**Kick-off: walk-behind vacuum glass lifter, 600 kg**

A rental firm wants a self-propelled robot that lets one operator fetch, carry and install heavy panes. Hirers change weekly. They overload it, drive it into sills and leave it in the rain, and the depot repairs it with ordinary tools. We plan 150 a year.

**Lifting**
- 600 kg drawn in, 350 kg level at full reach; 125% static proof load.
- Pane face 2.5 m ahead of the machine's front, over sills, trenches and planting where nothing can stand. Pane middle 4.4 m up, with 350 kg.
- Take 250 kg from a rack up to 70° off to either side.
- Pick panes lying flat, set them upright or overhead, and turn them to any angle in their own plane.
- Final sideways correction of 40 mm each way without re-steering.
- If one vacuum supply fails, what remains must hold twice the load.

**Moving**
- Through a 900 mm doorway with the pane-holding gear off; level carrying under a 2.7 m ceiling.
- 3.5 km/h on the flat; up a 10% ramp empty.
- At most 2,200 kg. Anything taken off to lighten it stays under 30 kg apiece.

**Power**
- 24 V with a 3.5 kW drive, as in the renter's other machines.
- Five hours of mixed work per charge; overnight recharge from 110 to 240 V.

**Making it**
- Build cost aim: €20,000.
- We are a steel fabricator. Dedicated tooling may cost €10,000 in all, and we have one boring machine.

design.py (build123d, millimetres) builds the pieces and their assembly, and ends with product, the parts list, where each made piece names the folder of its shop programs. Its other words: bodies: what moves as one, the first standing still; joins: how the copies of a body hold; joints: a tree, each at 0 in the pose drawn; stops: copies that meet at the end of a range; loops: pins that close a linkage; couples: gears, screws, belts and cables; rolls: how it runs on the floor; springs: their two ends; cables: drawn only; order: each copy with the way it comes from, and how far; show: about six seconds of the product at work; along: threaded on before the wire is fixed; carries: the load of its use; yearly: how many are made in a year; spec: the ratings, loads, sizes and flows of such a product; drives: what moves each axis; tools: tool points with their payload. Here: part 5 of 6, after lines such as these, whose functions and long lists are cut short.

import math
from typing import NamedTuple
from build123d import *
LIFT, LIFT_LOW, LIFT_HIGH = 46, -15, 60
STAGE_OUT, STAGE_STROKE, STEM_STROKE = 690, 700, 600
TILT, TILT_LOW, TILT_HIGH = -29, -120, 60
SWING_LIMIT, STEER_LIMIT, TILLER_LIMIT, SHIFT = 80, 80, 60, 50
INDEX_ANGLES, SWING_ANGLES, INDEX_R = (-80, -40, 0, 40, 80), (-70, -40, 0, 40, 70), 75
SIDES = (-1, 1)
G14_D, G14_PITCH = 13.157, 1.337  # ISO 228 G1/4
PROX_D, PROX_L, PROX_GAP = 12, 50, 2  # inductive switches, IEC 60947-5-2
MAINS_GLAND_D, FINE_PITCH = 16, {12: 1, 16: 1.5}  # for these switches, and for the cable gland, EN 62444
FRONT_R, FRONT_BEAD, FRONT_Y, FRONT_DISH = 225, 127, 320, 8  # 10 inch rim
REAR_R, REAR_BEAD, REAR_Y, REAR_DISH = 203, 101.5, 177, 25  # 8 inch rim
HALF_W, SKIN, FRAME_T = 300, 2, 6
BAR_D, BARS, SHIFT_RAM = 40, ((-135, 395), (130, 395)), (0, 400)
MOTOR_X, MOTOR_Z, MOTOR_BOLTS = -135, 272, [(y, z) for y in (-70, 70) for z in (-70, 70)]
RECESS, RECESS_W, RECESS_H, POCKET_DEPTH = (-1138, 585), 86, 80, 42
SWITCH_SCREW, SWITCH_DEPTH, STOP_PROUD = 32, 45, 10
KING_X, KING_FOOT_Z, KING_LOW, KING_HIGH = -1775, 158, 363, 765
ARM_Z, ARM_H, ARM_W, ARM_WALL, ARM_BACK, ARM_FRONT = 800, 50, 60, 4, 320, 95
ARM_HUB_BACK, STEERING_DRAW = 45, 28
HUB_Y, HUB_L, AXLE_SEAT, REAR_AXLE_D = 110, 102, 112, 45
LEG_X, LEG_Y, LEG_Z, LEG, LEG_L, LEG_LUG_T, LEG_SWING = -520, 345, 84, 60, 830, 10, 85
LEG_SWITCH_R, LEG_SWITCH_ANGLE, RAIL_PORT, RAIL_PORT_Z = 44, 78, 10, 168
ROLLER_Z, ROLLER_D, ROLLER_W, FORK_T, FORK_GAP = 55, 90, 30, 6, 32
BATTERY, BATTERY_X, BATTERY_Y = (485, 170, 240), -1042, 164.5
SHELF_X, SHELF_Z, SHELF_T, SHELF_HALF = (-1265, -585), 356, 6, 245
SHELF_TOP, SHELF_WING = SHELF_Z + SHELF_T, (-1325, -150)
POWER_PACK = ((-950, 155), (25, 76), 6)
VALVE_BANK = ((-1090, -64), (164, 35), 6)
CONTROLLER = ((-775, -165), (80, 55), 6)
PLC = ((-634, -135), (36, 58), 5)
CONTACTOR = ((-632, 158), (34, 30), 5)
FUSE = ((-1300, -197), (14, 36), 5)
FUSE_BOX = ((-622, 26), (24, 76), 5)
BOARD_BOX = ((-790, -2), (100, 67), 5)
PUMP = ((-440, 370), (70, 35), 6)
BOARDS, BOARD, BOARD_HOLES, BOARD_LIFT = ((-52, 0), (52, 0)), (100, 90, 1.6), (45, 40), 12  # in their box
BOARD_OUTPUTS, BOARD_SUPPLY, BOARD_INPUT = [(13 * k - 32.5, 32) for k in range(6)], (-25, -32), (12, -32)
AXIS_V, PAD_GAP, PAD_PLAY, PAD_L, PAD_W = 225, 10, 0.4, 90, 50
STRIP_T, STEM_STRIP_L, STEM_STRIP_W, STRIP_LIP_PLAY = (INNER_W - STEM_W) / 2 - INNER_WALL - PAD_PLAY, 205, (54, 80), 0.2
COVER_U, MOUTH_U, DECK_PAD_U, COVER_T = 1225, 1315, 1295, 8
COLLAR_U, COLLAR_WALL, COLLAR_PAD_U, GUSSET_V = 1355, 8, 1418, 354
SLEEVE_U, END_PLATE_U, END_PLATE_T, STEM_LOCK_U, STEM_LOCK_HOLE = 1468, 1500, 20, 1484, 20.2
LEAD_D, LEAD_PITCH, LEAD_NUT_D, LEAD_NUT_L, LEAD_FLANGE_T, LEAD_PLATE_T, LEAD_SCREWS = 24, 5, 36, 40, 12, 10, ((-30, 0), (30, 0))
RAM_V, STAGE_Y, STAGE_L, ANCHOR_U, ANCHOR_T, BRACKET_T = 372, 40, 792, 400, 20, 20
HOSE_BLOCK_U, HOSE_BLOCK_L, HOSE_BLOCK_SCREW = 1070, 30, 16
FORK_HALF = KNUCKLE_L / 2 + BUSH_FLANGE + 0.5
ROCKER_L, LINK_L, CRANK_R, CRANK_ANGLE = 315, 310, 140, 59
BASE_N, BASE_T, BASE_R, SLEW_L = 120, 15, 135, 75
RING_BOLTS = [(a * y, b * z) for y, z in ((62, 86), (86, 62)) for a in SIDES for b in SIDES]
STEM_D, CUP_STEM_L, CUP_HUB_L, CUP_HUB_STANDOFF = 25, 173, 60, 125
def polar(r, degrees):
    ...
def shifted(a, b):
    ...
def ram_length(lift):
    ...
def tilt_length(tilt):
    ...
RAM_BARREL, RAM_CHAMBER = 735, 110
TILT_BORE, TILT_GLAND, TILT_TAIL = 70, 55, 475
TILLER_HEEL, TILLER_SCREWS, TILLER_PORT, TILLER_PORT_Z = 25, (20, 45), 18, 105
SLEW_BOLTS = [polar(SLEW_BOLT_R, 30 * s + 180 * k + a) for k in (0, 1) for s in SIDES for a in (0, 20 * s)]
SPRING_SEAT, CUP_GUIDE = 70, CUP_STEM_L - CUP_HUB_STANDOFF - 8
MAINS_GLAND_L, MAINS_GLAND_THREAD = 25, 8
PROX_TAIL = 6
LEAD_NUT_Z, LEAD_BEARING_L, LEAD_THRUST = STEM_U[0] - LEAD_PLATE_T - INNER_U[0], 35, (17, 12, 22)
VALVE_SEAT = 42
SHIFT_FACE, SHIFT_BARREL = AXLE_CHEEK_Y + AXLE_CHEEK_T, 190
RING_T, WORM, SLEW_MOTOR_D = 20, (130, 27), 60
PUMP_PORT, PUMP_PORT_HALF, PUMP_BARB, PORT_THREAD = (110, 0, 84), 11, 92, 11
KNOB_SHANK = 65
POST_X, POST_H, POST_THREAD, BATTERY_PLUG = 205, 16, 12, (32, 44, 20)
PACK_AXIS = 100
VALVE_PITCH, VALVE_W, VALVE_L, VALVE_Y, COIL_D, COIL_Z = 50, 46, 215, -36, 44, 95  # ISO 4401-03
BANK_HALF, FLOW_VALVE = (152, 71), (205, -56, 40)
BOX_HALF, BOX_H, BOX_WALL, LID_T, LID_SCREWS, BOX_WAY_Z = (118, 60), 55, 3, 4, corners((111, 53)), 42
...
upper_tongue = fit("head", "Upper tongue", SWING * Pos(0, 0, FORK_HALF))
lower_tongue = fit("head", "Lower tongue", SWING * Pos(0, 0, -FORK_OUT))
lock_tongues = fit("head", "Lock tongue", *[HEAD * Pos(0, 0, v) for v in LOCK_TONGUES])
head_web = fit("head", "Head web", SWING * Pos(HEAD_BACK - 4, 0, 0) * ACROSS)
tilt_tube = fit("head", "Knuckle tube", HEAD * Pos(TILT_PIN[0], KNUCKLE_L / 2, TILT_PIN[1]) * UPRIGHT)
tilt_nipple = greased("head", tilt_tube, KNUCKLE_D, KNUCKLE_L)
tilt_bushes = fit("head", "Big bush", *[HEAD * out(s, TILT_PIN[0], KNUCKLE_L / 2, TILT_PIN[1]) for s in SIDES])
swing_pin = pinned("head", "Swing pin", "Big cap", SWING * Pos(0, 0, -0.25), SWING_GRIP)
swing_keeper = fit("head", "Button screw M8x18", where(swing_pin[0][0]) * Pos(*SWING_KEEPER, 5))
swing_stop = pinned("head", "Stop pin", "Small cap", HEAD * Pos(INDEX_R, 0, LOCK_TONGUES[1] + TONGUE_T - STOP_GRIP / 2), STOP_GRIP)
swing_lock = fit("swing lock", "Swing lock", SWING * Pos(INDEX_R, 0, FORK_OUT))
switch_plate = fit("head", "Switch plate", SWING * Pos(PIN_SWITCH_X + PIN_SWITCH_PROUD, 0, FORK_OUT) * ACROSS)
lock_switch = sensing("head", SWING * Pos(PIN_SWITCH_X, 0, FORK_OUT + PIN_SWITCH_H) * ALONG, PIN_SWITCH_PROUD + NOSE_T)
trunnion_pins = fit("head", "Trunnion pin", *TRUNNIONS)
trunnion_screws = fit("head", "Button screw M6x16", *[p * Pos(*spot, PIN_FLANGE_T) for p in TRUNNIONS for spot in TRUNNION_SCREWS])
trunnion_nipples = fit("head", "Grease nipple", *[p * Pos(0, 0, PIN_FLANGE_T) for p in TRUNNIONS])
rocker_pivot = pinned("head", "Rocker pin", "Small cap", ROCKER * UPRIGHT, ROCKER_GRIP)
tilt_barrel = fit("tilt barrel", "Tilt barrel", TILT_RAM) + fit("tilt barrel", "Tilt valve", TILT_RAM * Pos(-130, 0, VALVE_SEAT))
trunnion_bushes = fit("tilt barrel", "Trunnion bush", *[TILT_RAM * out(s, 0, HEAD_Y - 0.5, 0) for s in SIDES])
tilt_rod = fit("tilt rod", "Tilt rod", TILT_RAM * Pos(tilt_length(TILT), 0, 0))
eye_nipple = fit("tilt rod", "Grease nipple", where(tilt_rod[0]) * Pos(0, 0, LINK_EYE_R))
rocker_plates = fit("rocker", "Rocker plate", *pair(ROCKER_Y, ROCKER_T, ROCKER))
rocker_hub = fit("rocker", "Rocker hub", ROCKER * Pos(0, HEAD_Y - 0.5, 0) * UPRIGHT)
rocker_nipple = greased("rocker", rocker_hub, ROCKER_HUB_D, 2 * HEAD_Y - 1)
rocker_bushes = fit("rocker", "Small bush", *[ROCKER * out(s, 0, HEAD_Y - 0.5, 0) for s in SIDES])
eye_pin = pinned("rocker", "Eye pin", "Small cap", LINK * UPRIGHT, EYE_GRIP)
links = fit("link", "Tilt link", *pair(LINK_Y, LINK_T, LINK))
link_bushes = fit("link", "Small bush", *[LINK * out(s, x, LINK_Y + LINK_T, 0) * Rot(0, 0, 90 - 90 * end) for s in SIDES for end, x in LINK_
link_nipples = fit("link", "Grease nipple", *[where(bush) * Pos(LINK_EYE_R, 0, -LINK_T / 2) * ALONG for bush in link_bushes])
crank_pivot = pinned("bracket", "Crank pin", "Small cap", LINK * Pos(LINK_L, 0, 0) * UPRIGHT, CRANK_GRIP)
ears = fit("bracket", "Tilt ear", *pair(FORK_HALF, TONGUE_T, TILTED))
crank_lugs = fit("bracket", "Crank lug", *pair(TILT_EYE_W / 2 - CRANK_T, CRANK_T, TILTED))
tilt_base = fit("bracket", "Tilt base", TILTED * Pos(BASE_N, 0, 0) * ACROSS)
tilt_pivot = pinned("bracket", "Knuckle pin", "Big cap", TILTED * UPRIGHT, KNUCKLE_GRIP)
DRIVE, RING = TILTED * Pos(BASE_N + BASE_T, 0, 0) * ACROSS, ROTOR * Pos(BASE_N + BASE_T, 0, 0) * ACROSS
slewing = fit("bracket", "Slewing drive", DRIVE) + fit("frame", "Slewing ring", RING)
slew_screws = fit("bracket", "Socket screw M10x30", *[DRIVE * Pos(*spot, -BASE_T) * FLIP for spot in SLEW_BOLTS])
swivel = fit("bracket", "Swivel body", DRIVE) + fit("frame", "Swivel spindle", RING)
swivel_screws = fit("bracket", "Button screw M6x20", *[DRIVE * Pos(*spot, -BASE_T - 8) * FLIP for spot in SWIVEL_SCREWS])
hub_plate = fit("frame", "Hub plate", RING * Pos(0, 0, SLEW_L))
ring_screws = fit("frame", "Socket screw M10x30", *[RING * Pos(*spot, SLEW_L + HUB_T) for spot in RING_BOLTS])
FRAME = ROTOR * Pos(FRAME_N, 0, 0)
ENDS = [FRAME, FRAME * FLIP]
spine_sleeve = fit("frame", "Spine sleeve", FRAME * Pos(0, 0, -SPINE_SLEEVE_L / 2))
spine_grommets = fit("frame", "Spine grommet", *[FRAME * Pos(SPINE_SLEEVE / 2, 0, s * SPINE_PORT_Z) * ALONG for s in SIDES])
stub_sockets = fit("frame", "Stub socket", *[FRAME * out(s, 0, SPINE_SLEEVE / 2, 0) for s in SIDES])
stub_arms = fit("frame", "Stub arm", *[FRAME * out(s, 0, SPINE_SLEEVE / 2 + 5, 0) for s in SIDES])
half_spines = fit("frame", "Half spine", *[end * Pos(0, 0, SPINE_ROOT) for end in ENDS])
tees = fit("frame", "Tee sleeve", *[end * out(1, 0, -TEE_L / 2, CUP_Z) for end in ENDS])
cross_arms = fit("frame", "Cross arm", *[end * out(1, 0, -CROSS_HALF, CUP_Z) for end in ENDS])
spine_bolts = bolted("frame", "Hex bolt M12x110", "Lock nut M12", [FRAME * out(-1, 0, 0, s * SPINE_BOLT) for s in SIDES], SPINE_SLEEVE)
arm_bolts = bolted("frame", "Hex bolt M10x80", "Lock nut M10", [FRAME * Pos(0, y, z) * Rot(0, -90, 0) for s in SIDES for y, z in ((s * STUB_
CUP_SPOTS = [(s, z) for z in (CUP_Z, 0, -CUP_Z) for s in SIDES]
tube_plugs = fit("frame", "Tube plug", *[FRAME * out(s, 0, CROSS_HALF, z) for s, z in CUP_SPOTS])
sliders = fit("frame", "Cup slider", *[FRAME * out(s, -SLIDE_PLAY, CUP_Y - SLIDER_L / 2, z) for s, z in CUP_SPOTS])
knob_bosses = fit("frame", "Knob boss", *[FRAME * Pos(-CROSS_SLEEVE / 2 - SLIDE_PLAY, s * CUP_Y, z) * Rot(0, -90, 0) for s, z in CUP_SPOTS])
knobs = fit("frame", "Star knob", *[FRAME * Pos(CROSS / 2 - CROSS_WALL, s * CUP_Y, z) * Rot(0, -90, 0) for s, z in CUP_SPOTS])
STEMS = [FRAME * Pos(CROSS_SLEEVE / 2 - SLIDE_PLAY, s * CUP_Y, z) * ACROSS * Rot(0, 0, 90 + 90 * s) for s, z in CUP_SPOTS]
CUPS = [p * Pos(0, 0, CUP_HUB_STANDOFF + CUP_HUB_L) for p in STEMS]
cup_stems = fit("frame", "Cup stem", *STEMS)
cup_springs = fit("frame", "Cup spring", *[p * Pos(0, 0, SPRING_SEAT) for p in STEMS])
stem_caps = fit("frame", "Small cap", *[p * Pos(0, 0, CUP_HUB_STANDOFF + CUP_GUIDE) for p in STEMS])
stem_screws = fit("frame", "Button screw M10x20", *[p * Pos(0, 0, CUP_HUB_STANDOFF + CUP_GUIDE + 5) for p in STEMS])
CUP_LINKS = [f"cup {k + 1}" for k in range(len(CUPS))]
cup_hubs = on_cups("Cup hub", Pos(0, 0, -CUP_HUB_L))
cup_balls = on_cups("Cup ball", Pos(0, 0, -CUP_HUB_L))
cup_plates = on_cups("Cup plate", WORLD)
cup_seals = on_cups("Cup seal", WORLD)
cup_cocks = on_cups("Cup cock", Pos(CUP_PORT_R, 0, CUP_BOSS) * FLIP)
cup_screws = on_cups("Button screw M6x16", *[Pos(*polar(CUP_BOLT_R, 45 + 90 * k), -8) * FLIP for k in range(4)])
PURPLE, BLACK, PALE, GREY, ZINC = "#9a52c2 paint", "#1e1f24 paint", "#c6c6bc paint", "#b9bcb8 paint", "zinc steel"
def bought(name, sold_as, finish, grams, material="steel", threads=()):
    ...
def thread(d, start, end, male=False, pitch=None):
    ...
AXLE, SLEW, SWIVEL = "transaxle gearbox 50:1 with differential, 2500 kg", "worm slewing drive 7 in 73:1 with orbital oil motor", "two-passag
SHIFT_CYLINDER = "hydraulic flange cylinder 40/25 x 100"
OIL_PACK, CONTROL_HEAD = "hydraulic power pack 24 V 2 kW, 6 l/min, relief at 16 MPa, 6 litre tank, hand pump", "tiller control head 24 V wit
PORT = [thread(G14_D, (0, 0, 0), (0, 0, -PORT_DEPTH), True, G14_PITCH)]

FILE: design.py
bought("Shift barrel", SHIFT_CYLINDER, BLACK, 1700)
bought("Shift rod", SHIFT_CYLINDER, "chrome", 1000, threads=[thread(16, (0, 0, 0), (32, 0, 0), True)])
bought("Slewing drive", SLEW, BLACK, 15000, "cast iron", [thread(10, (*spot, 0), (*spot, 20)) for spot in SLEW_BOLTS])
bought("Slewing ring", SLEW, BLACK, 7500, threads=[thread(10, (*spot, SLEW_L), (*spot, SLEW_L - RING_T)) for spot in RING_BOLTS])
bought("Swivel body", SWIVEL, "aluminium", 450, "aluminium")
bought("Swivel spindle", SWIVEL, "steel", 600)
bought("Vacuum pump", "diaphragm vacuum pump 24 V 60 W 30 l/min with non-return valve", "aluminium", 1850, "aluminium",
       [thread(G14_D, PUMP_PORT, (PUMP_PORT[0] - PORT_THREAD, *PUMP_PORT[1:]), pitch=G14_PITCH)])
bought("Vacuum filter", "vacuum filter with water trap bowl and latching 24 V suction and release valve, gauge port at the outlet", "brass", 450, "brass")
bought("Vacuum tank", "vacuum reservoir 1.3 l", BLACK, 2300)
bought("Vacuum gauge", "vacuum gauge 50 mm G1/4", "chrome", 110, threads=PORT)
bought("Vacuum switch", "vacuum switch 24 V G1/4, closed from -60 kPa", "black plastic", 120, "brass", PORT)
bought("Pump switch", "vacuum switch 24 V 5 A G1/4, on at -68 kPa, off at -75 kPa", "black plastic", 120, "brass", PORT)
bought("Quick coupling", "angled self-sealing quick coupling G1/4", "chrome", 210, "brass", PORT)
bought("Hose elbow", "push-in elbow G1/4 for 8 mm hose", "nickel", 35, "brass", PORT)
bought("Cup cock", "push-in elbow with shut-off cock G1/4 for 8 mm hose", "nickel", 55, "brass", PORT)
bought("Star knob", f"star knob screw M10x{KNOB_SHANK}", "black plastic", 75, threads=[thread(10, (0, 0, 0), (0, 0, KNOB_SHANK), True)])
bought("Tube plug", "ribbed plug for 50x50 tube", "grey plastic", 14, "LDPE")
bought("Battery", "sealed lead-acid battery 12 V 150 Ah", "#2c2f33 plastic", 45000, "ABS",
       [thread(8, (s * POST_X, 0, BATTERY[2] + POST_H), (s * POST_X, 0, BATTERY[2] + POST_H - POST_THREAD)) for s in SIDES])
bought("Battery plug", "insulated battery terminal M8 with 350 A push-lock connector", "black plastic", 90, "PA6", [thread(8, (0, 0, 0), (0, 0, 2 - POST_THREAD), True)])
bought("Battery pad", "self-adhesive EPDM foam strip 30x10", "black rubber", 7, "rubber EPDM")
bought("Pump block", OIL_PACK, "aluminium", 4200, "aluminium")
bought("Pump motor", OIL_PACK, BLACK, 8500)
bought("Oil tank", OIL_PACK, "white plastic", 6000, "HDPE")
bought("Valve bank", "manifold with six CETOP 3 solenoid valves 24 V 30 W, throttles and a proportional flow valve, 0.3 to 6 l/min", "#2c4f8a paint", 20500)
bought("Traction controller", "traction motor controller 24 V 350 A", "black plastic", 1900, "aluminium")
bought("Logic controller", "mobile machine controller IP67 24 V 5 W, 24 inputs, 18 outputs of 3 A with PWM, CAN", "grey plastic", 600, "aluminium")
bought("Boom sensor", "draw-wire length and angle sensor IP67 24 V 2 W, 4 m, CAN", "black plastic", 900, "aluminium")
bought("Board box", "sealed electronics box IP65 236x120x59 with membrane cable entries", "grey plastic", 380, "PC",
       [thread(d, (*spot, high), (*spot, high - 10)) for spots, d, high in ((LID_SCREWS, 5, BOX_H), (BOARD_SCREWS, 3, BOARD_LIFT)) for spot in spots])
bought("Box lid", "lid with gasket for an IP65 box 236x120", "grey plastic", 130, "PC")
bought("Proximity switch", "inductive proximity switch M12x1 IP67 24 V 0.3 W, flush, 4 mm, normally open", "nickel", 60, "brass", [thread(PROX_D, (0, 0, 0), (0, 0, PROX_L), True, FINE_PITCH[PROX_D])])
bought("Contactor", "main contactor 24 V 300 A", "black plastic", 600, "PA6", [thread(8, (s * STUD_X, 0, STUD_TOP), (s * STUD_X, 0, STUD_TOP - STUD_THREAD)) for s in SIDES])
bought("Control fuse", "terminal fuse holder M8 with cap and 50 A fuse, 58 V", "red plastic", 60, "PA6")
bought("Valve fuse", "terminal fuse holder M8 with cap and 30 A fuse, 58 V", "red plastic", 60, "PA6")
bought("Main fuse", "fuse holder with 300 A fuse", "red plastic", 220, "PA6")
bought("Fuse box", "sealed blade fuse and terminal box 24 V with two feeds and a minus bus, 2 x 3 A, 2 x 7.5 A and 3 x 10 A", "black plastic", 420, "PA6")
bought("Charger", "sealed battery charger 110-240 V to 24 V 20 A, earthed case, fused leads, drive interlock contact", "aluminium", 2600, "aluminium")
SWITCH_THREADS = [thread(5, (s * SWITCH_SCREW, 0, 0), (s * SWITCH_SCREW, 0, -10)) for s in SIDES]
bought("Isolator", "battery isolator switch 24 V 300 A", "#e0b020 plastic", 320, "PA6", SWITCH_THREADS)
bought("Stop button", "emergency stop button 24 V", "red plastic", 120, "PA6", SWITCH_THREADS)
bought("Alarm", "vacuum alarm lamp and buzzer 24 V 3 W", "red plastic", 70, "PC", [thread(6, (0, 0, 0), (0, 0, -7), True)])
bought("Remote", "wired pendant remote 24 V with stop button, speed dial and magnet back", "#e0b020 plastic", 520, "ABS")
bought("Tiller head", CONTROL_HEAD, "black plastic", 2100, "PA6-GF30", [thread(8, (0, SPIGOT_Y, -below), (0, SPIGOT_Y + 16, -below)) for below in TILLER_SCREWS])
bought("Belly button", CONTROL_HEAD, "#9c3a48 plastic", 80, "ABS")
bought("Throttle", CONTROL_HEAD, "#dca848 plastic", 20, "ABS")
bought("Drag chain", "drag chain 25x35", "black plastic", 1600, "PA6-GF30")
bought("Hose clamp", "hose clamp 34 mm", ZINC, 60)
BLOCK_THREADS = [thread(6, (0, s * HOSE_BLOCK_SCREW, 0), (0, s * HOSE_BLOCK_SCREW, 14)) for s in SIDES]
bought("Hose block", "four-way hose junction block", ZINC, 480, threads=BLOCK_THREADS)
bought("Chain block", "six-way hose junction block with chain anchor", ZINC, 680, threads=BLOCK_THREADS)
bought("Plug clip", "spring clip 30 mm", "black plastic", 10, "PA6")
bought("Mains plug", "earthed mains plug 16 A", "black rubber", 70, "PVC")
bought("Coupling block", "hydraulic multi-coupling", ZINC, 1300)


# ================================================================ joins: MIG fillet welds unless said
def joined(kind, copies, *others):
    return [[a, b, kind] for a in copies for group in others for b in group]


def in_turn(kind, copies, others):
    return [[a, b, kind] for a, b in zip(copies, others)]


JOINS = [
    *joined("weld", cheeks, floor, bulkhead, column_back, column_front, tail_top, tail_bottom, tail_end, pivot_tube, foot_tube, cross_wall, keel_deck),
    *in_turn("weld", doublers, cheeks), *joined("weld", doublers, bulkhead), *joined("weld", keel_deck, cross_wall), *in_turn("weld", fillers, cheeks[:1] + fillers),
    *joined("weld", steering_tube, tail_top, tail_bottom, steering_disc), *joined("weld", rails, floor, socket_tube, cross_wall),
    *in_turn("weld", gussets, cheeks), *in_turn("weld", brace_covers, gussets), *joined("weld", brace_covers, bulkhead),
    *joined("weld", axle_cheeks, cross_wall, socket_tube, bumper, floor), *joined("weld", bumper_caps, bumper), *joined("weld", battery_stops, floor),
    *joined("weld", side_frames, bulkhead, cross_wall), *in_turn("weld", side_frames, rails), *in_turn("weld", pockets, side_frames), *in_turn("weld", leg_rests, skirts),
    *[j for s, rail, pin in zip(SIDES, rails, leg_pegs) for j in joined("weld", leg_lugs[s], [rail, pin])],
    *[j for leg in legs.values() for j in joined("weld", leg["leg"], leg["eye"], leg["cheeks"][:1]) + joined("weld", leg["roof"], leg["cheeks"])],
    *joined("weld", carrier_plates, shift_sleeves), *joined("weld", shift_pad, carrier_plates[1:]), *joined("weld", kingpin, rear_axle),
    *joined("weld", steering_arm, steering_peg), *joined("weld", arm_hub, steering_arm, steering_cap, lock_guide, lock_rest), *joined("weld", tiller, tiller_sleeve),
    *joined("weld", nose_top, nose_panels, nose_front), *joined("weld", nose_front, nose_panels),
    *joined("weld", boom_plates, boom_top, boom_bottom, boom_end, anchor_plate, lifting_bar, lug_tube), *in_turn("weld", bosses + mouth_bosses, boom_plates * 2), *joined("weld", boom_top, anchor_plate, boom_ribs),
    *joined("weld", collar + middle_straps, middle), *joined("weld", barrel_bracket, collar, middle_straps[:1], collar_gussets, barrel_lugs), *in_turn("weld", collar_gussets, collar),
    *joined("weld", anchor_plate, first_ram["lugs"]), *joined("weld", end_plate, second_ram["lugs"]), *joined("weld", inner_collar + inner_straps, inner, end_plate),
    *joined("weld", inner, end_plate, screw_plate), *joined("weld", stem, nose_plates, nut_plate), *joined("weld", chain_arm, nose_plates[1:]),
    *joined("weld", stop_deck + index_deck, swing_plates, swing_tube), *joined("weld", head_cheeks, upper_tongue, lower_tongue, head_web, tilt_tube),
    *joined("weld", switch_plate, upper_tongue), *joined("weld", upper_tongue + lower_tongue + lock_tongues, head_web), *joined("weld", rocker_plates, rocker_hub),
    *joined("weld", tilt_base, ears, crank_lugs), *joined("weld", spine_sleeve, hub_plate, stub_sockets), *in_turn("weld", half_spines, tees), *in_turn("weld", sliders, cup_stems), *in_turn("weld", sliders, knob_bosses),
    *joined("press", pivot_bushes, pivot_tube), *joined("press", shift_bushes[:2], shift_sleeves[:1]), *joined("press", shift_bushes[2:], shift_sleeves[1:]),
    *joined("press", swing_bushes, swing_tube), *joined("press", tilt_bushes, tilt_tube), *joined("press", rocker_bushes, rocker_hub),
    *joined("press", link_bushes[:2], links[:1]), *joined("press", link_bushes[2:], links[1:]), *in_turn("press", cup_balls, cup_hubs),
    *joined("press", strip_pegs[:4], collar[:1], middle), *joined("press", strip_pegs[4:], collar[1:], middle),
    *[j for tail, tube in ((middle_tail, middle), (inner_tail, inner)) for j in joined("press", tail["buttons"] + tail["dowels"], tube)], *joined("press", stem_buttons, stem),
    *joined("press", king_cups + king_seal, steering_tube), *joined("press", king_cones[:1], kingpin),
    *[j for hub in rear_hubs.values() for j in joined("press", hub["outers"] + hub["cap"], hub["hub"])],
    *in_turn("press", tube_plugs, [cross_arms[0]] * 2 + stub_arms + [cross_arms[1]] * 2), *in_turn("glue", cup_seals, cup_plates), *joined("magnet", remote, cheeks[1:]),
    *in_turn("glue", battery_pads, bearers[:2] * 2), *joined("clamp", plug_clip, mains_plug), *[j for pad, inserts in PAD_INSERTS.items() for j in joined("press", inserts, [pad])],
]

# ================================================================ axes
Y, UP, PITCH_UP = [0, 1, 0], [0, 0, 1], [0, -1, 0]
FORWARD, ABOVE, NORMAL = way(BOOM, x=1), way(BOOM, z=1), way(ROTOR, x=1)


def hinge(name, on, moves, at, axis, **more):
    return {"name": name, "type": "hinge", "on": on, "moves": moves, "at": at, "axis": axis, **more}


def slide(name, on, moves, at, axis, low, high, **more):
    return {"name": name, "type": "slide", "on": on, "moves": moves, "at": at, "axis": axis, "range": [round(low, 3), round(high, 3)], **more}


SWING_DRAW, LEG_DRAW, STEM_DRAW = 48, 90, 120
CUP_GIVE = 9.5  # each cup gives on its stem, so that all six meet the pane
FRONT_JOINTS = {-1: "travel", 1: "left front wheel"}
JOINTS = [
    slide("side shift", "chassis", "carrier", [BARS[0][0], 0, BARS[0][1]], Y, -SHIFT, SHIFT),
    *[hinge(FRONT_JOINTS[s], "carrier", f"{NAMED[s]} front wheel", [0, s * (FRONT_Y - 60), FRONT_R], Y) for s in SIDES],
    hinge("traction rotor", "carrier", "traction rotor", point(MOTOR, z=20), [1, 0, 0]),
    hinge("steer", "chassis", "steering", point(KING, z=KING_LOW + 10), UP, range=[-STEER_LIMIT, STEER_LIMIT], after={"steering lock": STEERING_DRAW}, holds_by=steering_lock + steering_disc),
    slide("steering lock", "steering", "steering lock", point(KING, INDEX_R, 0, ARM_Z), UP, 0, 160, comes_out=True),
    hinge("tiller", "steering", "tiller", point(TILLER), PITCH_UP, range=[0, TILLER_LIMIT], holds_by=friction_washers[:1] + tiller),
    *[hinge(f"{NAMED[s]} rear wheel", "steering", f"{NAMED[s]} rear wheel", [KING_X, s * (AXLE_SEAT + 8), REAR_R], Y) for s in SIDES],
    *[j for s in SIDES for name in [f"{NAMED[s]} leg"] for j in (
        hinge(name, "chassis", name, point(LEGS[s], z=LEG_Z), [0, 0, s], range=[0, LEG_SWING], after={f"{name} lock": LEG_DRAW}, holds_by=legs[s]["lock"] + legs[s]["eye"]),
        slide(f"{name} lock", "chassis", f"{name} lock", point(where(legs[s]["lock"][0]), z=-5), UP, 0, LEG_DRAW, comes_out=True),
        hinge(f"{NAMED[s]} roller", name, f"{NAMED[s]} roller", point(where(legs[s]["roller"][0]), z=ROLLER_W / 2), way(LEGS[s], x=1)))],
    hinge("lift", "chassis", "boom", point(BOOM), PITCH_UP, range=[LIFT_LOW - LIFT, LIFT_HIGH - LIFT]),
    *[j for s in SIDES for j in (
        hinge(f"{NAMED[s]} barrel", "chassis", f"{NAMED[s]} barrel", point(RAMS[s]), PITCH_UP),
        slide(f"{NAMED[s]} rod", f"{NAMED[s]} barrel", f"{NAMED[s]} rod", point(RAMS[s], RAM_BARREL - 20), way(RAMS[s], x=1),
              ram_length(LIFT_LOW) - ram_length(LIFT), ram_length(LIFT_HIGH) - ram_length(LIFT)))],
    slide("first stage", "boom", "middle", point(BOOM, DECK_PAD_U, 0, AXIS_V), FORWARD, -STAGE_OUT, STAGE_STROKE - STAGE_OUT),
    slide("second stage", "middle", "inner", point(SLID, COLLAR_PAD_U, 0, AXIS_V), FORWARD, 0, STAGE_STROKE),
    *[j for name, ram, gland, drawn in (("first", first_ram, STAGE_L, STAGE_OUT), ("second", second_ram, 0, 0)) for j in (
        hinge(f"{name} barrel", "middle", f"{name} barrel", point(ram["line"]), PITCH_UP),
        slide(f"{name} rod", f"{name} barrel", f"{name} rod", point(ram["line"], gland), way(ram["line"], x=1), -drawn, STAGE_STROKE - drawn))],
    # With its pin out, the stem is wound from hole to hole by a hand brace on the lead screw, which locks itself.
    slide("hand stage", "inner", "stem", point(SLID, END_PLATE_U, 0, AXIS_V), FORWARD, 0, STEM_STROKE, after={"stem lock": STEM_DRAW}, holds_by=stem_lock + stem),
    hinge("hand screw", "inner", "hand screw", point(LEAD, z=LEAD_BEARING_L / 2), way(BOOM, x=-1)),
    slide("stem lock", "inner", "stem lock", point(SLID, STEM_LOCK_U, 0, AXIS_V), Y, 0, STEM_DRAW, comes_out=True),
    # The head is unpinned and swung by hand only with the boom level, where its weight does not turn it.
    hinge("side swing", "stem", "head", point(SWING), ABOVE, range=[-SWING_LIMIT, SWING_LIMIT], after={"swing lock": SWING_DRAW}, holds_by=swing_lock + index_deck),
    slide("swing lock", "head", "swing lock", point(SWING, INDEX_R, 0, FORK_HALF), ABOVE, 0, 75, comes_out=True),
    # By the cylinder's stroke sensor the controller stops the tilt at 95 degrees down, 5 before the cup frame meets the nose; with the frame off, a key frees the rest of the stroke.
    hinge("tilt", "head", "bracket", point(TILTED), PITCH_UP, range=[TILT_LOW - TILT, TILT_HIGH - TILT]),
    hinge("rocker", "head", "rocker", point(ROCKER), PITCH_UP),
    hinge("link", "rocker", "link", point(LINK), PITCH_UP),
    hinge("tilt barrel", "head", "tilt barrel", point(TILT_RAM), PITCH_UP),
    slide("tilt rod", "tilt barrel", "tilt rod", point(TILT_RAM, TILT_GLAND - 20), way(TILT_RAM, x=1), tilt_length(TILT_HIGH) - tilt_length(TILT), tilt_length(TILT_LOW) - tilt_length(TILT)),
    hinge("rotation", "bracket", "frame", point(RING, z=40), NORMAL),
    *[slide(link, "frame", link, point(p, z=CUP_HUB_STANDOFF + CUP_GUIDE / 2), NORMAL, -CUP_GIVE, 0) for link, p in zip(CUP_LINKS, STEMS)],  # a cup can also turn and rock on its ball
]
LOOPS = [*[{"between": [f"{NAMED[s]} rod", "boom"], "at": point(RAMS[s], ram_length(LIFT)), "axis": Y} for s in SIDES],
         {"between": ["first rod", "boom"], "at": point(first_ram["eye"]), "axis": Y}, {"between": ["second rod", "inner"], "at": point(second_ram["eye"]), "axis": Y},
         {"between": ["link", "bracket"], "at": point(LINK, LINK_L), "axis": Y}, {"between": ["tilt rod", "rocker"], "at": point(LINK), "axis": Y}]
COUPLES = [{"follows": "traction rotor", "drive": "travel", "ratio": 50, "between": axle_input + half_shafts[:1], "unit": True},
           {"follows": "left front wheel", "drive": "traction rotor", "ratio": 1 / 50, "between": half_shafts[1:] + axle_input, "unit": True},
           {"follows": "hand screw", "drive": "hand stage", "ratio": 360 / LEAD_PITCH, "between": screw_spindle + screw_nut, "unit": True}]
WHEELS = [[FRONT_JOINTS[s], parts[1]] for s, (parts, _) in zip(SIDES, front_wheels)] + [[f"{NAMED[s]} rear wheel", rear_hubs[s]["wheel"][0][1]] for s in SIDES]
STOPS = [*[{"joint": "steer", "at": s * STEER_LIMIT, "between": steering_peg + steering_disc} for s in SIDES],
         *[{"joint": "side swing", "at": s * SWING_LIMIT, "between": swing_stop[0] + stop_deck} for s in SIDES],
         *[{"joint": "tiller", "at": at, "between": tiller + [stop]} for at, stop in zip((0, TILLER_LIMIT), stop_sleeves)],
         *[{"joint": f"{NAMED[s]} leg", "at": at, "between": legs[s][part] + [stop]} for s, pin, rest in zip(SIDES, leg_pegs, leg_rests) for at, part, stop in ((0, "eye", pin), (LEG_SWING, "leg", rest))],
         *[{"joint": "hand stage", "at": at, "between": screw_nut + screw_spindle} for at in (0, STEM_STROKE)],
         *[{"joint": link, "at": at, "between": [moving[k], fixed[k]]} for k, link in enumerate(CUP_LINKS) for at, moving, fixed in ((0, cup_hubs, stem_caps), (-CUP_GIVE, cup_plates, stem_screws))]]
SPRINGS = [{"copy": spring, "from": ["frame", point(p, z=SPRING_SEAT)], "to": [link, point(p, z=CUP_HUB_STANDOFF)]} for spring, link, p in zip(cup_springs, CUP_LINKS, STEMS)]

# Oil at 14 MPa rated and 16 MPa at the relief valve. "brake" is the motor's spring brake, a holding valve or the worm; the side shift has only its shut valve
# Lift is both cylinders together, though one is named. Its figure holds up to 46 degrees; at 60 it gives 28.6 kN m, and the load asks 14
# Tilt pulls on the rod's side. Its figure holds from 80 degrees down to 40 up; at the ends it gives 2.6 kN m, and the load asks 2.3
# The stages and the side shift are given pulling; port reliefs hold the stages' push to the same force, half of what buckles a rod
# Speeds are at full flow; the remote's dial takes them down to a twentieth, and the flow valve ramps each start and stop.
STAGE_PULL = 32400

DRIVES = [{"joint": "travel", "by": motor, "rated": 620, "peak": 1240, "speed": 285, "brake": True},
          {"joint": "side shift", "by": shift_barrel + shift_rod, "rated": 10700, "peak": 12200, "speed": 10, "brake": True},
          {"joint": "lift", "by": lift_barrels[-1][:1] + lift_rods[-1], "rated": 33200, "peak": 37900, "speed": 2.2, "brake": True},
          {"joint": "first stage", "by": first_ram["barrel"][:1] + first_ram["rod"], "rated": STAGE_PULL, "peak": 37000, "speed": 32, "brake": True},
          {"joint": "second stage", "by": second_ram["barrel"][:1] + second_ram["rod"], "rated": STAGE_PULL, "peak": 37000, "speed": 32, "brake": True},
          {"joint": "tilt", "by": tilt_barrel[:1] + tilt_rod, "rated": 4250, "peak": 4850, "speed": 5, "brake": True},
          {"joint": "rotation", "by": slewing, "rated": 800, "peak": 1200, "speed": 9, "brake": True}]

# ================================================================ order of assembly
DOWN, AHEAD, BEHIND, RIGHT = [0, 0, -1], [1, 0, 0], [-1, 0, 0], [0, -1, 0]
BACK, BELOW, INWARD = way(BOOM, x=-1), way(BOOM, z=-1), way(ROTOR, x=-1)


def put(copies, direction, travel):
    return [{"put": list(copies), "from": direction, "travel": travel}]


def first(copies):
    return [{"put": list(copies)}]


def along_own(copies, travel, sign=1):
    """Screws, bushes and caps come along their own axis."""
    steps = {}
    for copy in copies:
        steps.setdefault(tuple(round(v, 5) for v in way(where(copy), z=sign)), []).append(copy)
    return [step for direction, names in steps.items() for step in put(names, list(direction), travel)]


def sideways(copies, travel):
    return put(copies[:1], RIGHT, travel) + put(copies[1:], Y, travel)


def moved(copies, *path, **more):
    return [{"put": list(copies), "path": [list(p) for p in path], **more}]


def drawn_out(length, *copies):
    """The boom section is pulled out while something is fitted behind its collar."""
    return {copy: scaled(FORWARD, length) for names in copies for copy in names}


def slid_in(copies, length, **more):
    """Wear pads are laid on the section with their inserts and pushed back into the mouth, and their shims after them."""
    return [step for pad in copies for step in group(pad.lower(), first([pad]), along_own(PAD_INSERTS[pad], 20))
            + moved([f"@{pad.lower()}"], scaled(FORWARD, length), way(where(pad), z=220), **more) + pushed_in(PAD_SHIMS[pad], length, **more)]


def pushed_in(copies, length, **more):
    return [step for copy in copies for step in moved([copy], scaled(FORWARD, length), way(where(copy), z=220), **more)]


def tail_steps(tail):
    return along_own(tail["dowels"], 30) + along_own(tail["shims"], 30) + along_own(tail["shoes"] + tail["buttons"], 30)


def group(name, *steps):
    return [{"group": name, "steps": [s for part in steps for s in part]}]


def fasten(parts, travel):
    """A pin, its cap and its screw; or a bolt and its nut."""
    return along_own(parts[0], travel) + [s for part in parts[1:] for s in along_own(part, 45)]


def scaled(direction, length):
    return [round(v * length, 3) for v in direction]


def hub_steps(side, hub):
    name, outward = f"{NAMED[side]} hub", [0, side, 0]
    return group(name, first(hub["hub"]), put([hub["inners"][0], hub["outers"][0]], [0, -side, 0], 40), put(hub["spacer"], outward, 110), put([hub["inners"][1], hub["outers"][1]], outward, 60)) \
        + put([f"@{name}"], outward, 140) + put(hub["washer"], outward, 50) + put(hub["nut"], outward, 50) + put(hub["cap"], outward, 40) \
        + put(hub["wheel"][0], outward, 240) + along_own(hub["wheel"][1], 90)


def leg_steps(side, leg):
    name, outward = f"{NAMED[side]} leg", way(LEGS[side], x=1)
    return group(f"{NAMED[side]} roller", first(leg["roller"]), put(leg["sleeve"], outward, 50)) + \
        group(name, first(leg["eye"]), put(leg["leg"], outward, 30), put(leg["cheeks"][:1], outward, 30), put(leg["roof"], outward, 60), put(leg["cheeks"][1:], outward, 30),
              put([f"@{NAMED[side]} roller"], DOWN, 90), fasten(leg["axle"], 80)) \
        + put([f"@{name}"], outward, 120) + fasten(leg["pivot"], 130) + put(leg["lock"], UP, 100)


def cup_steps(k):
    name, cup = f"holder {k + 1}", lambda copies: copies[k:k + 1]
    return group(f"pad {k + 1}", first(cup(cup_plates)), put(cup(cup_seals), NORMAL, 40), put(cup(cup_cocks), INWARD, 30)) \
        + group(f"cup hub {k + 1}", first(cup(cup_hubs)), put(cup(cup_balls), INWARD, 30)) \
        + group(name, first(cup(sliders)), put(cup(cup_stems), NORMAL, 30), put(cup(knob_bosses), INWARD, 30), put(cup(cup_springs), NORMAL, 120), put([f"@cup hub {k + 1}"], NORMAL, 70), put(cup(stem_caps), NORMAL, 40),
                put(cup(stem_screws), NORMAL, 50), put([f"@pad {k + 1}"], NORMAL, 60),
                *[moved([screw], scaled(INWARD, 20), way(CUPS[k], *polar(160, 45 + 90 * n))) for n, screw in enumerate(cup_screws[4 * k:4 * k + 4])]) \
        + put([f"@{name}"], way(FRAME, y=CUP_SPOTS[k][0]), 340)


CHASSIS_STEPS = [
    first(cheeks[:1]), put(tail_end, BEHIND, 40), *[put([plate], Y, 40) for plate in fillers], put(column_back + column_front, Y, 40), put(pivot_tube + foot_tube, Y, 220), put(cheeks[1:], Y, 80),
    put(bulkhead, BEHIND, 560), put(tail_top, UP, 40), put(tail_bottom, DOWN, 40), put(steering_tube, DOWN, 440), put(steering_disc, UP, 80), put(floor, DOWN, 40), put(battery_stops, UP, 40),
    sideways(doublers, 40), put(keel_deck, UP, 40), sideways(gussets, 160), sideways(brace_covers, 160), sideways(rails, 80), put(cross_wall, UP, 680), put(socket_tube, AHEAD, 40), put(axle_cheeks, UP, 400), put(bumper, AHEAD, 40), sideways(bumper_caps, 30),
    sideways(side_frames, 40), put(pockets[:1], Y, 60), put(pockets[1:], RIGHT, 60), put(leg_lugs[-1], RIGHT, 60), put(leg_lugs[1], Y, 60), put(leg_pegs, UP, 100),
    along_own(pivot_bushes, 70), along_own(pivot_nipple + column_grommets + rail_grommets + mains_gland, 25), put(king_cups[:1], DOWN, 50), put(king_cups[1:], UP, 40)]
AXLE_STEPS = [
    group("carrier", first(shift_sleeves), sideways(carrier_plates, 50), put(shift_pad, RIGHT, 40), along_own(shift_bushes, 60), along_own(shift_nipples, 20), put(transaxle + half_shafts + axle_input, DOWN, 240), along_own(axle_bolts, 50)),
    put(["@carrier"], DOWN, 420), put(shift_bars, RIGHT, 380), along_own(bar_caps, 30), along_own(bar_screws, 40), put(shift_barrel + shift_rod, RIGHT, 320), along_own(shift_screws, 40), put(shift_nut, Y, 130),
    moved(motor, (-80, 0, 0), (0, 0, 500)), *[moved([screw], (-340, 0, 0), (0, 0, 500)) for screw in motor_screws], *[put(wheel_parts, [0, s, 0], 240) + along_own(bolts, 110) for s, (wheel_parts, bolts) in zip(SIDES, front_wheels)]]
STEERING_STEPS = [
    group("kingpin", first(kingpin), put(rear_axle, Y, 280), put(king_seal, UP, 520), put(king_cones[:1], UP, 520)), put(["@kingpin"], DOWN, 520), put(king_cones[1:], UP, 130), put(king_nut, UP, 110),
    group("steering arm", first(arm_hub), put(steering_arm, BEHIND, 30), put(steering_cap + steering_peg + lock_guide, DOWN, 30), put(lock_rest, Y, 30)), put(["@steering arm"], UP, 160), fasten(arm_bolt, 100), put(steering_lock, UP, 180),
    group("tiller", first(tiller), put(tiller_sleeve, Y, 70), along_own(tiller_grommet, 20), put(tiller_head, UP, 90), along_own(tiller_screws, 30)), put(tiller_cheeks[:1], RIGHT, 30), put(friction_washers[:1], Y, 30), put(["@tiller"], Y, 80),
    put(friction_washers[1:], Y, 30), put(stop_sleeves, Y, 80), put(tiller_cheeks[1:], Y, 30), fasten(cheek_bolts, 110), fasten(tiller_stops, 110), fasten(tiller_bolt, 110),
    *[hub_steps(s, rear_hubs[s]) for s in SIDES], *[leg_steps(s, legs[s]) for s in SIDES], *[along_own(switch, 30) + along_own(nut, 60) for switch, nut in leg_switches]]
EQUIPMENT_STEPS = [
    put(charger[0], RIGHT, 260), *[moved([screw], (0, 0, 150), (0, -300, 0)) for screw in charger[1]], put(bearers, UP, 450), along_own(bearer_screws, 40), put(battery_pads, DOWN, 20), put(shelf_spacers, UP, 40), put(shelf, UP, 400), along_own(shelf_screws, 70),
    *[put(unit, UP, 400) + along_own(screws, 80) for unit, screws in [*shelf_units, power_pack]], put(feed_fuses, UP, 30), along_own(stud_screws, 30), put(boards, UP, 70), along_own(board_screws, 70), put(box_lid, UP, 40), along_own(lid_screws, 30),
    put(switches[:1], Y, 60), moved(switches[1:], (0, -61, 0), (0, 0, 250)), along_own(switch_screws, 70), *[put(unit, UP, 420) + along_own(screws, 40) for unit, screws in pumps], along_own(pump_switches, 30),
    *[group(f"{NAMED[s]} battery", first([battery]), put(plugs, UP, 30)) + put([f"@{NAMED[s]} battery"], [0, s, 0], 260) for s, battery, plugs in zip(SIDES, batteries, (battery_plugs[:2], battery_plugs[2:]))],
    *[group(f"{NAMED[s]} skirt", first([skirt]), put([rest], [0, s, 0], 40)) + put([f"@{NAMED[s]} skirt"], [0, s, 0], 80) for s, skirt, rest in zip(SIDES, skirts, leg_rests)],
    along_own(skirt_screws, 140), put(side_rods, RIGHT, 420), *[sideways(plates, 300) for plates in side_weights], along_own(rear_studs, 40), *[put(plate, BEHIND, 240) for plate in rear_weights],
    along_own(stack_washers, 45), along_own(stack_nuts, 45)]
STEM_PARTS = stem + nose_plates + chain_arm + nut_plate + stem_buttons + screw_nut + nut_screws
INNER_PARTS = sum(inner_tail.values(), inner + inner_collar + inner_straps + end_plate + second_ram["lugs"] + screw_plate + screw_spindle + screw_bearing + bearing_screws + stem_strips + strip_keepers + strip_screws + STEM_PARTS)
MIDDLE_PARTS = sum([*middle_tail.values(), *collar_pads, *[PAD_INSERTS[pad] + PAD_SHIMS[pad] for pad in collar_pads[0]]],
                   middle + collar + middle_straps + barrel_bracket + collar_gussets + barrel_lugs + collar_strips + strip_shims + strip_pegs + peg_covers + cover_screws)
TELESCOPE_STEPS = [
    group("stem", first(stem), sideways(nose_plates, 30), put(chain_arm, Y, 30), put(nut_plate, BACK, 30), along_own(stem_buttons, 30), put(screw_spindle + screw_nut + screw_bearing, BACK, 700), along_own(nut_screws, 40)),
    group("inner", first(inner), along_own(inner_straps, 30), sideways(inner_collar, 30), put(end_plate, FORWARD, 40), put(second_ram["lugs"], BACK, 40), put(screw_plate, BACK, 30), tail_steps(inner_tail),
          put(["@stem"], FORWARD, 1700), along_own(bearing_screws, 40), pushed_in(stem_strips, STEM_STRIP_L + 10, aside=drawn_out(300, STEM_PARTS)), sideways(strip_keepers, 80),
          *[moved([screw], scaled(FORWARD, 16), scaled(way(where(half), x=1), 150), aside=drawn_out(300, STEM_PARTS)) for k, half in enumerate(strip_keepers) for screw in strip_screws[2 * k:2 * k + 2]]),
    group("telescope", first(middle), along_own(middle_straps, 30), sideways(collar, 30), put(barrel_bracket, ABOVE, 70), sideways(collar_gussets, 40), put(barrel_lugs, BACK, 30), tail_steps(middle_tail),
          put(["@inner"], FORWARD, 1650)),
    group("boom", first(boom_plates[:1]), put(boom_bottom + boom_top, Y, 40), put(boom_end + anchor_plate + boom_ribs, Y, 150), put(first_ram["lugs"], FORWARD, 120), put(boom_plates[1:], Y, 40),
          put(lifting_bar + lug_tube, Y, 220), along_own(bosses + mouth_bosses, 40))]
BOOM_STEPS = [
    put(["@boom"], UP, 320), put(pivot_pin, RIGHT, 200), along_own(keepers, 30), along_own(keeper_screws, 40),
    *[put(lift_barrels[s] + lift_rods[s] + lift_bushes[s], [0, s, 0], 60) for s in SIDES], fasten(foot_pin, 300), fasten(lug_pin, 300), along_own(lift_nipples, 20),
    put(["@telescope"], FORWARD, 850), slid_in(deck_pads[0] + cover_pads[0] + mouth_pads[0], 200), along_own(pad_covers, 30), along_own(deck_pads[1] + cover_pads[1] + mouth_pads[1], 40),
    slid_in(collar_pads[0], 110, aside=drawn_out(260, INNER_PARTS)), pushed_in(collar_strips + strip_shims, 125, aside=drawn_out(260, INNER_PARTS)),
    *[moved([screw], way(where(screw), z=130), aside=drawn_out(260, INNER_PARTS)) for screw in collar_pads[1]], along_own(strip_pegs, 30), along_own(peg_covers, 30), along_own(cover_screws, 30),
    moved(first_ram["barrel"] + first_ram["rod"], scaled(FORWARD, 70), scaled(ABOVE, 200), aside=drawn_out(260, INNER_PARTS, MIDDLE_PARTS)),
    moved(second_ram["barrel"] + second_ram["rod"], scaled(BACK, 150), scaled(ABOVE, 200)), along_own(barrel_pins, 130), along_own(barrel_screws, 30),
    *[moved(first_ram[part], scaled(Y, length), scaled(FORWARD, 60), scaled(ABOVE, 200)) for part, length in (("pin", 55), ("screw", 20))], along_own(second_ram["pin"], 150), along_own(second_ram["screw"], 150),
    along_own(stem_lock, 140), along_own(stem_switch[0], 70), along_own(stem_switch[1], 40),
    along_own(boom_sensor[0] + filters, 90), along_own(boom_sensor[1] + filter_screws, 90),
    along_own(trays, 80), along_own(tray_screws, 30), put(hose_blocks, ABOVE, 280), along_own(block_screws, 30), along_own(tanks, 100), along_own(tank_screws, 110), along_own(hose_clamps, 50), along_own(clamp_screws, 30),
    put(manifolds, ABOVE, 40), along_own(manifold_washers, 20), along_own(manifold_screws, 60), along_own(supply_elbows, 40), along_own(port_fittings + alarm, 40), put(console_posts, ABOVE, 40), put(console, ABOVE, 70), along_own(console_screws, 150),
    put(chain, Y, 80), along_own(chain_screws, 30)]

HEAD_STEPS = [
    group("swing bracket", first(swing_tube), put(stop_deck, BELOW, 50), put(index_deck, ABOVE, 50), sideways(swing_plates, 70), along_own(swing_bushes, 60), along_own(swing_nipple, 25),
          put(swing_switch[0], BELOW, 80), moved(swing_switch[1], scaled(ABOVE, 50), scaled(BACK, 60), scaled(ABOVE, 280))),
    put(["@swing bracket"], FORWARD, 320), *[fasten(pin, 140) for pin in nose_pins], along_own(head_valve, 60), along_own(valve_screws, 70),
    group("head", first(head_cheeks[:1]), put(upper_tongue + lower_tongue, Y, 40), put(head_web, Y, 150), put(lock_tongues, BACK, 40), put(head_cheeks[1:], Y, 40), put(tilt_tube, Y, 180), along_own(tilt_bushes, 60), along_own(tilt_nipple, 25),
          put(switch_plate, ABOVE, 40), along_own(lock_switch[0], 80), along_own(lock_switch[1], 60)),
    put(["@head"], FORWARD, 220), fasten(swing_pin, 220), along_own(swing_keeper, 40),
    moved(swing_stop[0], scaled(ABOVE, 55), (0, 200, 0)), along_own(swing_stop[1], 45), along_own(swing_stop[2], 45), along_own(swing_lock, 85),
    group("rocker", first(rocker_hub), sideways(rocker_plates, 50), along_own(rocker_bushes, 30), along_own(rocker_nipple, 25)), put(["@rocker"], ABOVE, 420), fasten(rocker_pivot, 180),
    group("tilt cylinder", first(tilt_barrel + trunnion_bushes + tilt_rod), along_own(eye_nipple, 30)), put(["@tilt cylinder"], ABOVE, 160), along_own(trunnion_pins, 50), along_own(trunnion_screws + trunnion_nipples, 40),
    group("hub", first(hub_plate), put(spine_sleeve, NORMAL, 30), along_own(stub_sockets, 30), along_own(stub_arms, 160), fasten([names[::2] for names in arm_bolts], 100)),
    group("bracket", first(tilt_base), put(ears + crank_lugs, INWARD, 30), put(slewing, NORMAL, 40), along_own(slew_screws, 50), put(swivel, INWARD, 150), along_own(swivel_screws, 40),
          put(["@hub"], NORMAL, 60), along_own(ring_screws, 50)),
    put(["@bracket"], NORMAL, 160), fasten(tilt_pivot, 220),
    *[group(f"{NAMED[s]} link", first([link]), along_own(link_bushes[k:k + 2] + link_nipples[k:k + 2], 30)) + put([f"@{NAMED[s]} link"], ABOVE, 260) for s, link, k in zip(SIDES, links, (0, 2))],
    fasten(eye_pin, 130), fasten(crank_pivot, 150),
    *[group(f"spine {k + 1}", first([spine]), put([tee], way(end, y=1), 130)) + put([f"@spine {k + 1}"], way(end, z=1), 220) for k, (spine, tee, end) in enumerate(zip(half_spines, tees, ENDS))],
    fasten(spine_bolts, 130), put(cross_arms, way(FRAME, y=1), 720), fasten([names[1::2] for names in arm_bolts], 100),
    along_own(spine_grommets, 20), *[cup_steps(k) for k in range(len(CUPS))], along_own(knobs, 80), along_own(tube_plugs, 30)]
HOOD_STEPS = [
    group("nose", first(nose_top), sideways(nose_panels, 30), put(nose_front, AHEAD, 30)), moved(hood_top, (0, 0, 30), (900, 0, 0)), put(["@nose"], UP, 560), sideways(panels, 30), sideways(hatches, 30),
    along_own(hood_screws, 30), put(remote, Y, 60), put(plug_clip, RIGHT, 50), along_own(plug_screw, 60), put(mains_plug, UP, 30)]
ORDER = [step for stage in (CHASSIS_STEPS, AXLE_STEPS, STEERING_STEPS, EQUIPMENT_STEPS, TELESCOPE_STEPS, BOOM_STEPS, HEAD_STEPS, HOOD_STEPS) for steps in stage for step in steps]

# ================================================================ cables and hoses
# Rail B+, 24 V: two 12 V 150 Ah batteries in series, 300 A fuse, isolator; 35 mm2. The 20 A charger lies on the battery plugs; its mains lead leaves through a gland with a cord grip.
# Rail P+, 24 V: B+ through the main contactor; 35 mm2 to the traction controller (180 A, 350 A peak) and the oil pump's start solenoid (110 A).
# From a 30 A fuse on the contactor's output, 4 mm2 go to the fuse box, and 10 A to each driver board.
# Rail C+, 24 V: B+ from a 50 A fuse on the contactor's input, by 10 mm2 to the fuse box, live at a stop; 10 A to the logic controller, 3 A to the stop loop, 3 A to the remote, 7.5 A to each vacuum circuit; 1.5 mm2.
# Stop loop, wired and without electronics: fuse, the remote's stop button, the hood's stop button, the contactor's coil, minus. Either button takes P+ from traction, oil pump and all twelve valve coils.
# Traction motor: three 35 mm2 phases from its controller; brake (24 V 1.5 A) and speed sensor by a six-core cable to the controller's plug.
# Driver boards 1 and 2, in their sealed box: the twelve valve coils (1.25 A each) of lift, both stages, tilt, rotation and side shift.
# Logic outputs, 15 of 18: twelve to the boards, the oil pump's solenoid (2.5 A), the flow valve (PWM, 1.2 A) and the alarm; and CAN to the traction controller.
# Logic inputs: tiller head, remote, P+, the charger's interlock, both cup circuits' vacuum switches, both lift cylinders' pressure sensors, and by CAN the boom's length and angle and the tilt cylinder's stroke.
# The charger's interlock contact is closed only while it is off the mains; open, or with its lead broken, the logic controller blocks travel and the brake stays on.
# Five inductive switches say: head straight, swing lock home, hand stage in, right leg out, left leg out. Each closes in that state, so a broken lead gives the lower load; those on stem and head share the boom sensor's lead.
# Unless the swing lock is home, the logic controller blocks lift and travel; a broken lead does the same, and a raised pane is then set down with the hand pump and the valves' overrides.
# Each lift cylinder is locked by its own holding valve, so the two need not share the load evenly; their pressures are added.
# Load limiter: from pressure, angle, length and tilt it works out the load and its moment about the front axle. Unless the head is straight, it takes the short arm of the full 80 degree swing for the load,
# and the long arm of the straight head for the moment. The chart holds at any side shift and steering angle, with 1.3 against tipping; the lowest line that applies counts:
#   always: 390 kg, which one circuit's three cups hold twice over, and the moment of 350 kg level and fully out; hand stage out: 350 kg; head swung: 300 kg; head swung and a leg not out: 150 kg.
# With the head swung, laden or not, the boom rises past 25 degrees only while both legs are out; with a leg not out, a boom above that counts as past the chart.
# Past the chart, or if a sensor is lost, it sounds the alarm and blocks hoisting at every boom angle, both stages out, and any tilt that raises the load or carries it out; so an overload stays on its rack.
# Drawing in stays free, and so does lowering, at creep speed, up to 110 % of the chart's moment; a pane can always be set down.
# Vacuum: a red and a blue circuit, each with its own fuse: pump, non-return valve, pump switch, coupling, tank, filter and valve, swivel passage, and three cups with their cocks.
# Each pump (2.5 A) is switched by the switch on its non-return valve, and keeps its tank pumped down. Each valve (0.5 A) is wired to the remote, stays as set without current, and releases only on two buttons in series.
# Gauge and vacuum switch read the cups, by a hose from the valve's outlet. Once suction is asked for or over 30 kg hang on the boom, less than -60 kPa in either circuit sounds the alarm and blocks the same moves.
# Oil: pack, flow valve, valve bank, and two hoses from each valve to its cylinder or motor; those to the boom run in two sleeves. Without current, the hand pump and the valves' overrides bring the load down.
# A lead with several cores is one run; cable ties, the coiled length of the remote's lead and the tees where hoses branch are left out
CABLES = []
HOSE, RED, BLUE, ORANGE, SHEATH = "black rubber", "#d2402e plastic", "#2f5fc4 plastic", "#e07820 plastic", "grey plastic"
AIR_D, OIL_D, POWER_D = 8, 10, 12


def on(link, frame=WORLD):
    return lambda x, y, z: (link, (frame * Pos(x, y, z)).position)


def lay(d, finish, *stations, widest=None):
    """A run through stations, each corner bent as widely as its legs allow."""
    spots = [spot for _, spot in stations]
    ways = [(b - a).normalized() for a, b in zip(spots, spots[1:])]
    turns = [0, *[math.tan(math.radians(a.get_angle(b)) / 2) for a, b in zip(ways, ways[1:])], 0]
    room = [(b - a).length / max(ta + tb, 1e-6) for a, b, ta, tb in zip(spots, spots[1:], turns, turns[1:])]
    through = [(stations[0][0], spots[0], ways[0])]
    for k in range(1, len(ways)):
        back = turns[k] * min(room[k - 1], room[k], widest or 5 * d)
        through += [(stations[k][0], spots[k] - ways[k - 1] * back, ways[k - 1]), (stations[k][0], spots[k] + ways[k] * back, ways[k])]
    through.append((stations[-1][0], spots[-1], ways[-1]))
    through = [a for a, b in zip(through, through[1:]) if (a[1] - b[1]).length > 1] + through[-1:]
    CABLES.append({"d": d, "finish": finish, "through": [[link, [round(v, 2) for v in spot], [round(v, 4) for v in heads]] for link, spot, heads in through]})


body, axle, arm, grip = on("chassis"), on("carrier"), on("steering", KING), on("tiller", TILLER)
jib, stage, nose = on("boom", BOOM), on("middle", SLID), on("stem", SLID)
neck, wrist, hand = on("head", HEAD), on("bracket", TILTED), on("frame", FRAME)


def hop(d, finish, a, b, height):
    """From the top of one terminal to the top of another."""
    lay(d, finish, body(*a), body(*a[:2], height), body(*b[:2], height), body(*b))


def terminal(unit, x, y, high):
    return unit[0][0] + x, unit[0][1] + y, SHELF_TOP + high


def from_board(board, spot, d, end, height):
    """From a socket out through the side of the box, and over to a terminal."""
    x, y, z = terminal(BOARD_BOX, *shifted(BOARDS[board], spot), BOARD_LIFT + BOARD[2])
    outside, level = BOARD_BOX[0][1] + math.copysign(BOX_HALF[1] + 3 * d + 3, spot[1]), SHELF_TOP + BOX_WAY_Z
    lay(d, HOSE, body(x, y, z), body(x, y, level), body(x, outside, level), body(x, outside, height), body(*end[:2], height), body(*end), widest=3 * d + 2)


def logic(k, row=1):
    return terminal(PLC, 8 * row, 10 * k - 40, 50)


def strip(k, row=1):
    return terminal(FUSE_BOX, 16 * row, 12 * k - 60, FUSE_BOX_H)


# ---------------------------------------------------------------- power
PLUG_Z, PLUG_BACK, ISOLATOR_Y = POST_TOP + BATTERY_PLUG[2] / 2, BATTERY_X - POST_X - BATTERY_PLUG[0] / 2, SWITCH_DEPTH + POCKET_DEPTH - FRAME_Y
B_PLUS, *PHASES, B_MINUS = [terminal(CONTROLLER, 26 * k - 52, 25, 70) for k in range(5)]
MAIN_IN, MAIN_OUT = [point(stud, z=TAP_BAR + 4.4) for stud in STUDS]
CONTROL_FEED, VALVE_FEED = [point(stud, 0, *TAP_FUSE) for stud in STUDS]
FUSE_OUT, FUSE_IN = [terminal(FUSE, 0, s * 18, 46) for s in SIDES]
lay(POWER_D, HOSE, *[body(BATTERY_X + POST_X, s * (BATTERY_Y - BATTERY_PLUG[1] / 2), PLUG_Z) for s in SIDES])
lay(POWER_D, RED, body(PLUG_BACK, -BATTERY_Y, PLUG_Z), body(-1380, -BATTERY_Y, PLUG_Z), body(-1380, FUSE_IN[1], 455), body(*FUSE_IN[:2], 455), body(*FUSE_IN))
lay(POWER_D, RED, body(*FUSE_OUT), body(*FUSE_OUT[:2], 500), body(-1245, -140, RECESS[1]), body(-1148, -140, RECESS[1]), body(-1148, ISOLATOR_Y, RECESS[1]))
lay(POWER_D, RED, body(-1128, ISOLATOR_Y, RECESS[1]), body(-1128, -140, RECESS[1]), body(-980, -120, 645), body(*MAIN_IN[:2], 645), body(*MAIN_IN))
hop(POWER_D, RED, MAIN_OUT, B_PLUS, 620)
lay(POWER_D, RED, body(*terminal(CONTACTOR, STUD_X, 7, 90)), body(MAIN_OUT[0], 215, 452), body(MAIN_OUT[0], 215, 620), body(-800, 165, 620), body(*terminal(POWER_PACK, 150, 10, PACK_AXIS + 110)))
lay(POWER_D, HOSE, body(PLUG_BACK, BATTERY_Y, PLUG_Z), body(-1330, BATTERY_Y, PLUG_Z), body(-1330, BATTERY_Y, 705), body(*B_MINUS[:2], 705), body(*B_MINUS))
hop(POWER_D, HOSE, terminal(CONTROLLER, 54, 28, 70), terminal(POWER_PACK, 215, 0, PACK_AXIS + 57), 590)
for k, post in enumerate(PHASES):
    lay(POWER_D, ORANGE, body(*post), body(*post[:2], 560 - 20 * k), body(-560, 22 - 22 * k, 560 - 20 * k), axle(-305, 22 - 22 * k, 540), axle(-305, 22 - 22 * k, MOTOR_Z + 105))
MOTOR_PLUG = terminal(CONTROLLER, 12, -38, 70)
lay(7, SHEATH, body(*MOTOR_PLUG), body(*MOTOR_PLUG[:2], 590), body(-560, -70, 590), axle(-420, -55, 560), axle(-420, 0, 420), axle(-420, 0, MOTOR_Z + 64))
for s, finish, y in ((-1, RED, -170), (1, HOSE, -140)):
    lay(5, finish, body(-775, y, 100), body(-792, y, 100), body(-792, y, 349), body(-880, s * BATTERY_Y, 349), body(-1150, s * BATTERY_Y, 349), body(-1200, s * BATTERY_Y, PLUG_Z),
        body(PLUG_BACK + BATTERY_PLUG[0], s * BATTERY_Y, PLUG_Z))
MAINS_IN, MAINS_OUT = point(GLAND, z=-FRAME_T - 30), point(GLAND, z=MAINS_GLAND_L + 30)
lay(8, HOSE, body(-625, -190, 100), body(-595, -190, 100), body(-595, -190, 230), body(-640, -268, 270), body(-720, -268, 345), body(*MAINS_IN[:2], 345), body(*MAINS_IN),
    body(*MAINS_OUT), body(*MAINS_OUT[:2], 440), body(*point(PLUG, z=PLUG_L + 90)), body(*point(PLUG, z=PLUG_L)), widest=28)

# ---------------------------------------------------------------- control
hop(7, RED, CONTROL_FEED, strip(0, -1), 570)
hop(7, HOSE, terminal(CONTROLLER, 50, 21, 70), strip(1, -1), 490)
hop(5, RED, VALVE_FEED, strip(9, -1), 510)
hop(6, RED, strip(2, -1), logic(8, -1), 450)
hop(8, SHEATH, strip(0), logic(1), 460)
hop(5, SHEATH, logic(2, -1), terminal(CONTROLLER, -12, -38, 70), 480)
INTERLOCK, INTERLOCK_Y = logic(1, -1), -SHELF_HALF - 10
lay(5, SHEATH, body(-775, -195, 100), body(-792, -195, 100), body(-792, -195, 220), body(-760, INTERLOCK_Y, 280), body(-760, INTERLOCK_Y, 455), body(-690, INTERLOCK[1], 455), body(*INTERLOCK[:2], 455), body(*INTERLOCK))
hop(5, HOSE, logic(7), terminal(POWER_PACK, 150, -10, PACK_AXIS + 110), 605)
hop(5, HOSE, logic(8), terminal(VALVE_BANK, FLOW_VALVE[0] - 15, FLOW_VALVE[1], FLOW_VALVE[2] + 13), 465)
right_ram, left_ram = [on(f"{NAMED[s]} barrel", RAMS[s]) for s in SIDES]
lay(5, SHEATH, body(*logic(3)), body(*logic(3)[:2], 630), body(-1230, -10, 630), body(-1372, -10, 630), body(-1372, -10, 890), right_ram(130, 85, 50), right_ram(220, 0, 125), right_ram(330, 0, 125), right_ram(330, 0, VALVE_SEAT + 36), widest=50)
# Two cores of that lead go on to the left cylinder's sensor; the barrels swing together, so this link does not flex.
lay(5, SHEATH, right_ram(330, 14, VALVE_SEAT + 36), right_ram(330, 14, 108), left_ram(330, 0, 108), left_ram(330, 0, VALVE_SEAT + 36))
for start, dx in ((strip(6, -1), 12), (terminal(CONTACTOR, 0, -18, 80), -12)):
    lay(5, HOSE, body(*start), body(*start[:2], 610), body(RECESS[0] + dx, 110, 610), body(RECESS[0] + dx, 165, RECESS[1]), body(RECESS[0] + dx, -ISOLATOR_Y, RECESS[1]))
hop(5, HOSE, terminal(CONTACTOR, 0, 18, 80), strip(10, -1), 480)
for board, s in enumerate(SIDES):
    from_board(board, BOARD_SUPPLY, 6, strip(3 + board, -1), 462 + 8 * board)
    from_board(board, BOARD_INPUT, 6, logic(5 + board, -1), 446 + 7 * board)
    for k, spot in enumerate(BOARD_OUTPUTS):
        from_board(board, spot, 5, terminal(VALVE_BANK, (2.5 - k) * VALVE_PITCH, VALVE_Y + 80 * s, COIL_Z + COIL_D / 2), 505 + 6 * k + 36 * board)
for k, s in enumerate(SIDES):
    x, y, z = PUMP[0][0] + PUMP_PORT[0], s * (SHIFT_FACE + PUMP_PORT[2]), PUMP[0][1]
    hop(5, HOSE, strip(5 + 2 * k, -1), (x + 58, y, z + 24), 500)
    hop(5, HOSE, (x + 46, y, z + 24), (PUMP[0][0] - 50, s * (SHIFT_FACE + 36), z + 28), 450)
    (x, y, z), top = point(LEG_SWITCHES[k], z=PROX_L + PROX_TAIL), logic(7 * k, -1)
    lay(5, SHEATH, body(x, y, z), body(x, y, z + 20), body(x, s * (LEG_Y - 10), z + 20), body(x, s * (LEG_Y - 10), RAIL_PORT_Z), body(x, s * 215, RAIL_PORT_Z), body(-550, s * 215, 250), body(-550, s * 215, 520 + 10 * k),
        body(*top[:2], 520 + 10 * k), body(*top))


def to_column(start, high, y):
    return [body(*start), body(*start[:2], high), body(-1230, y, high)]
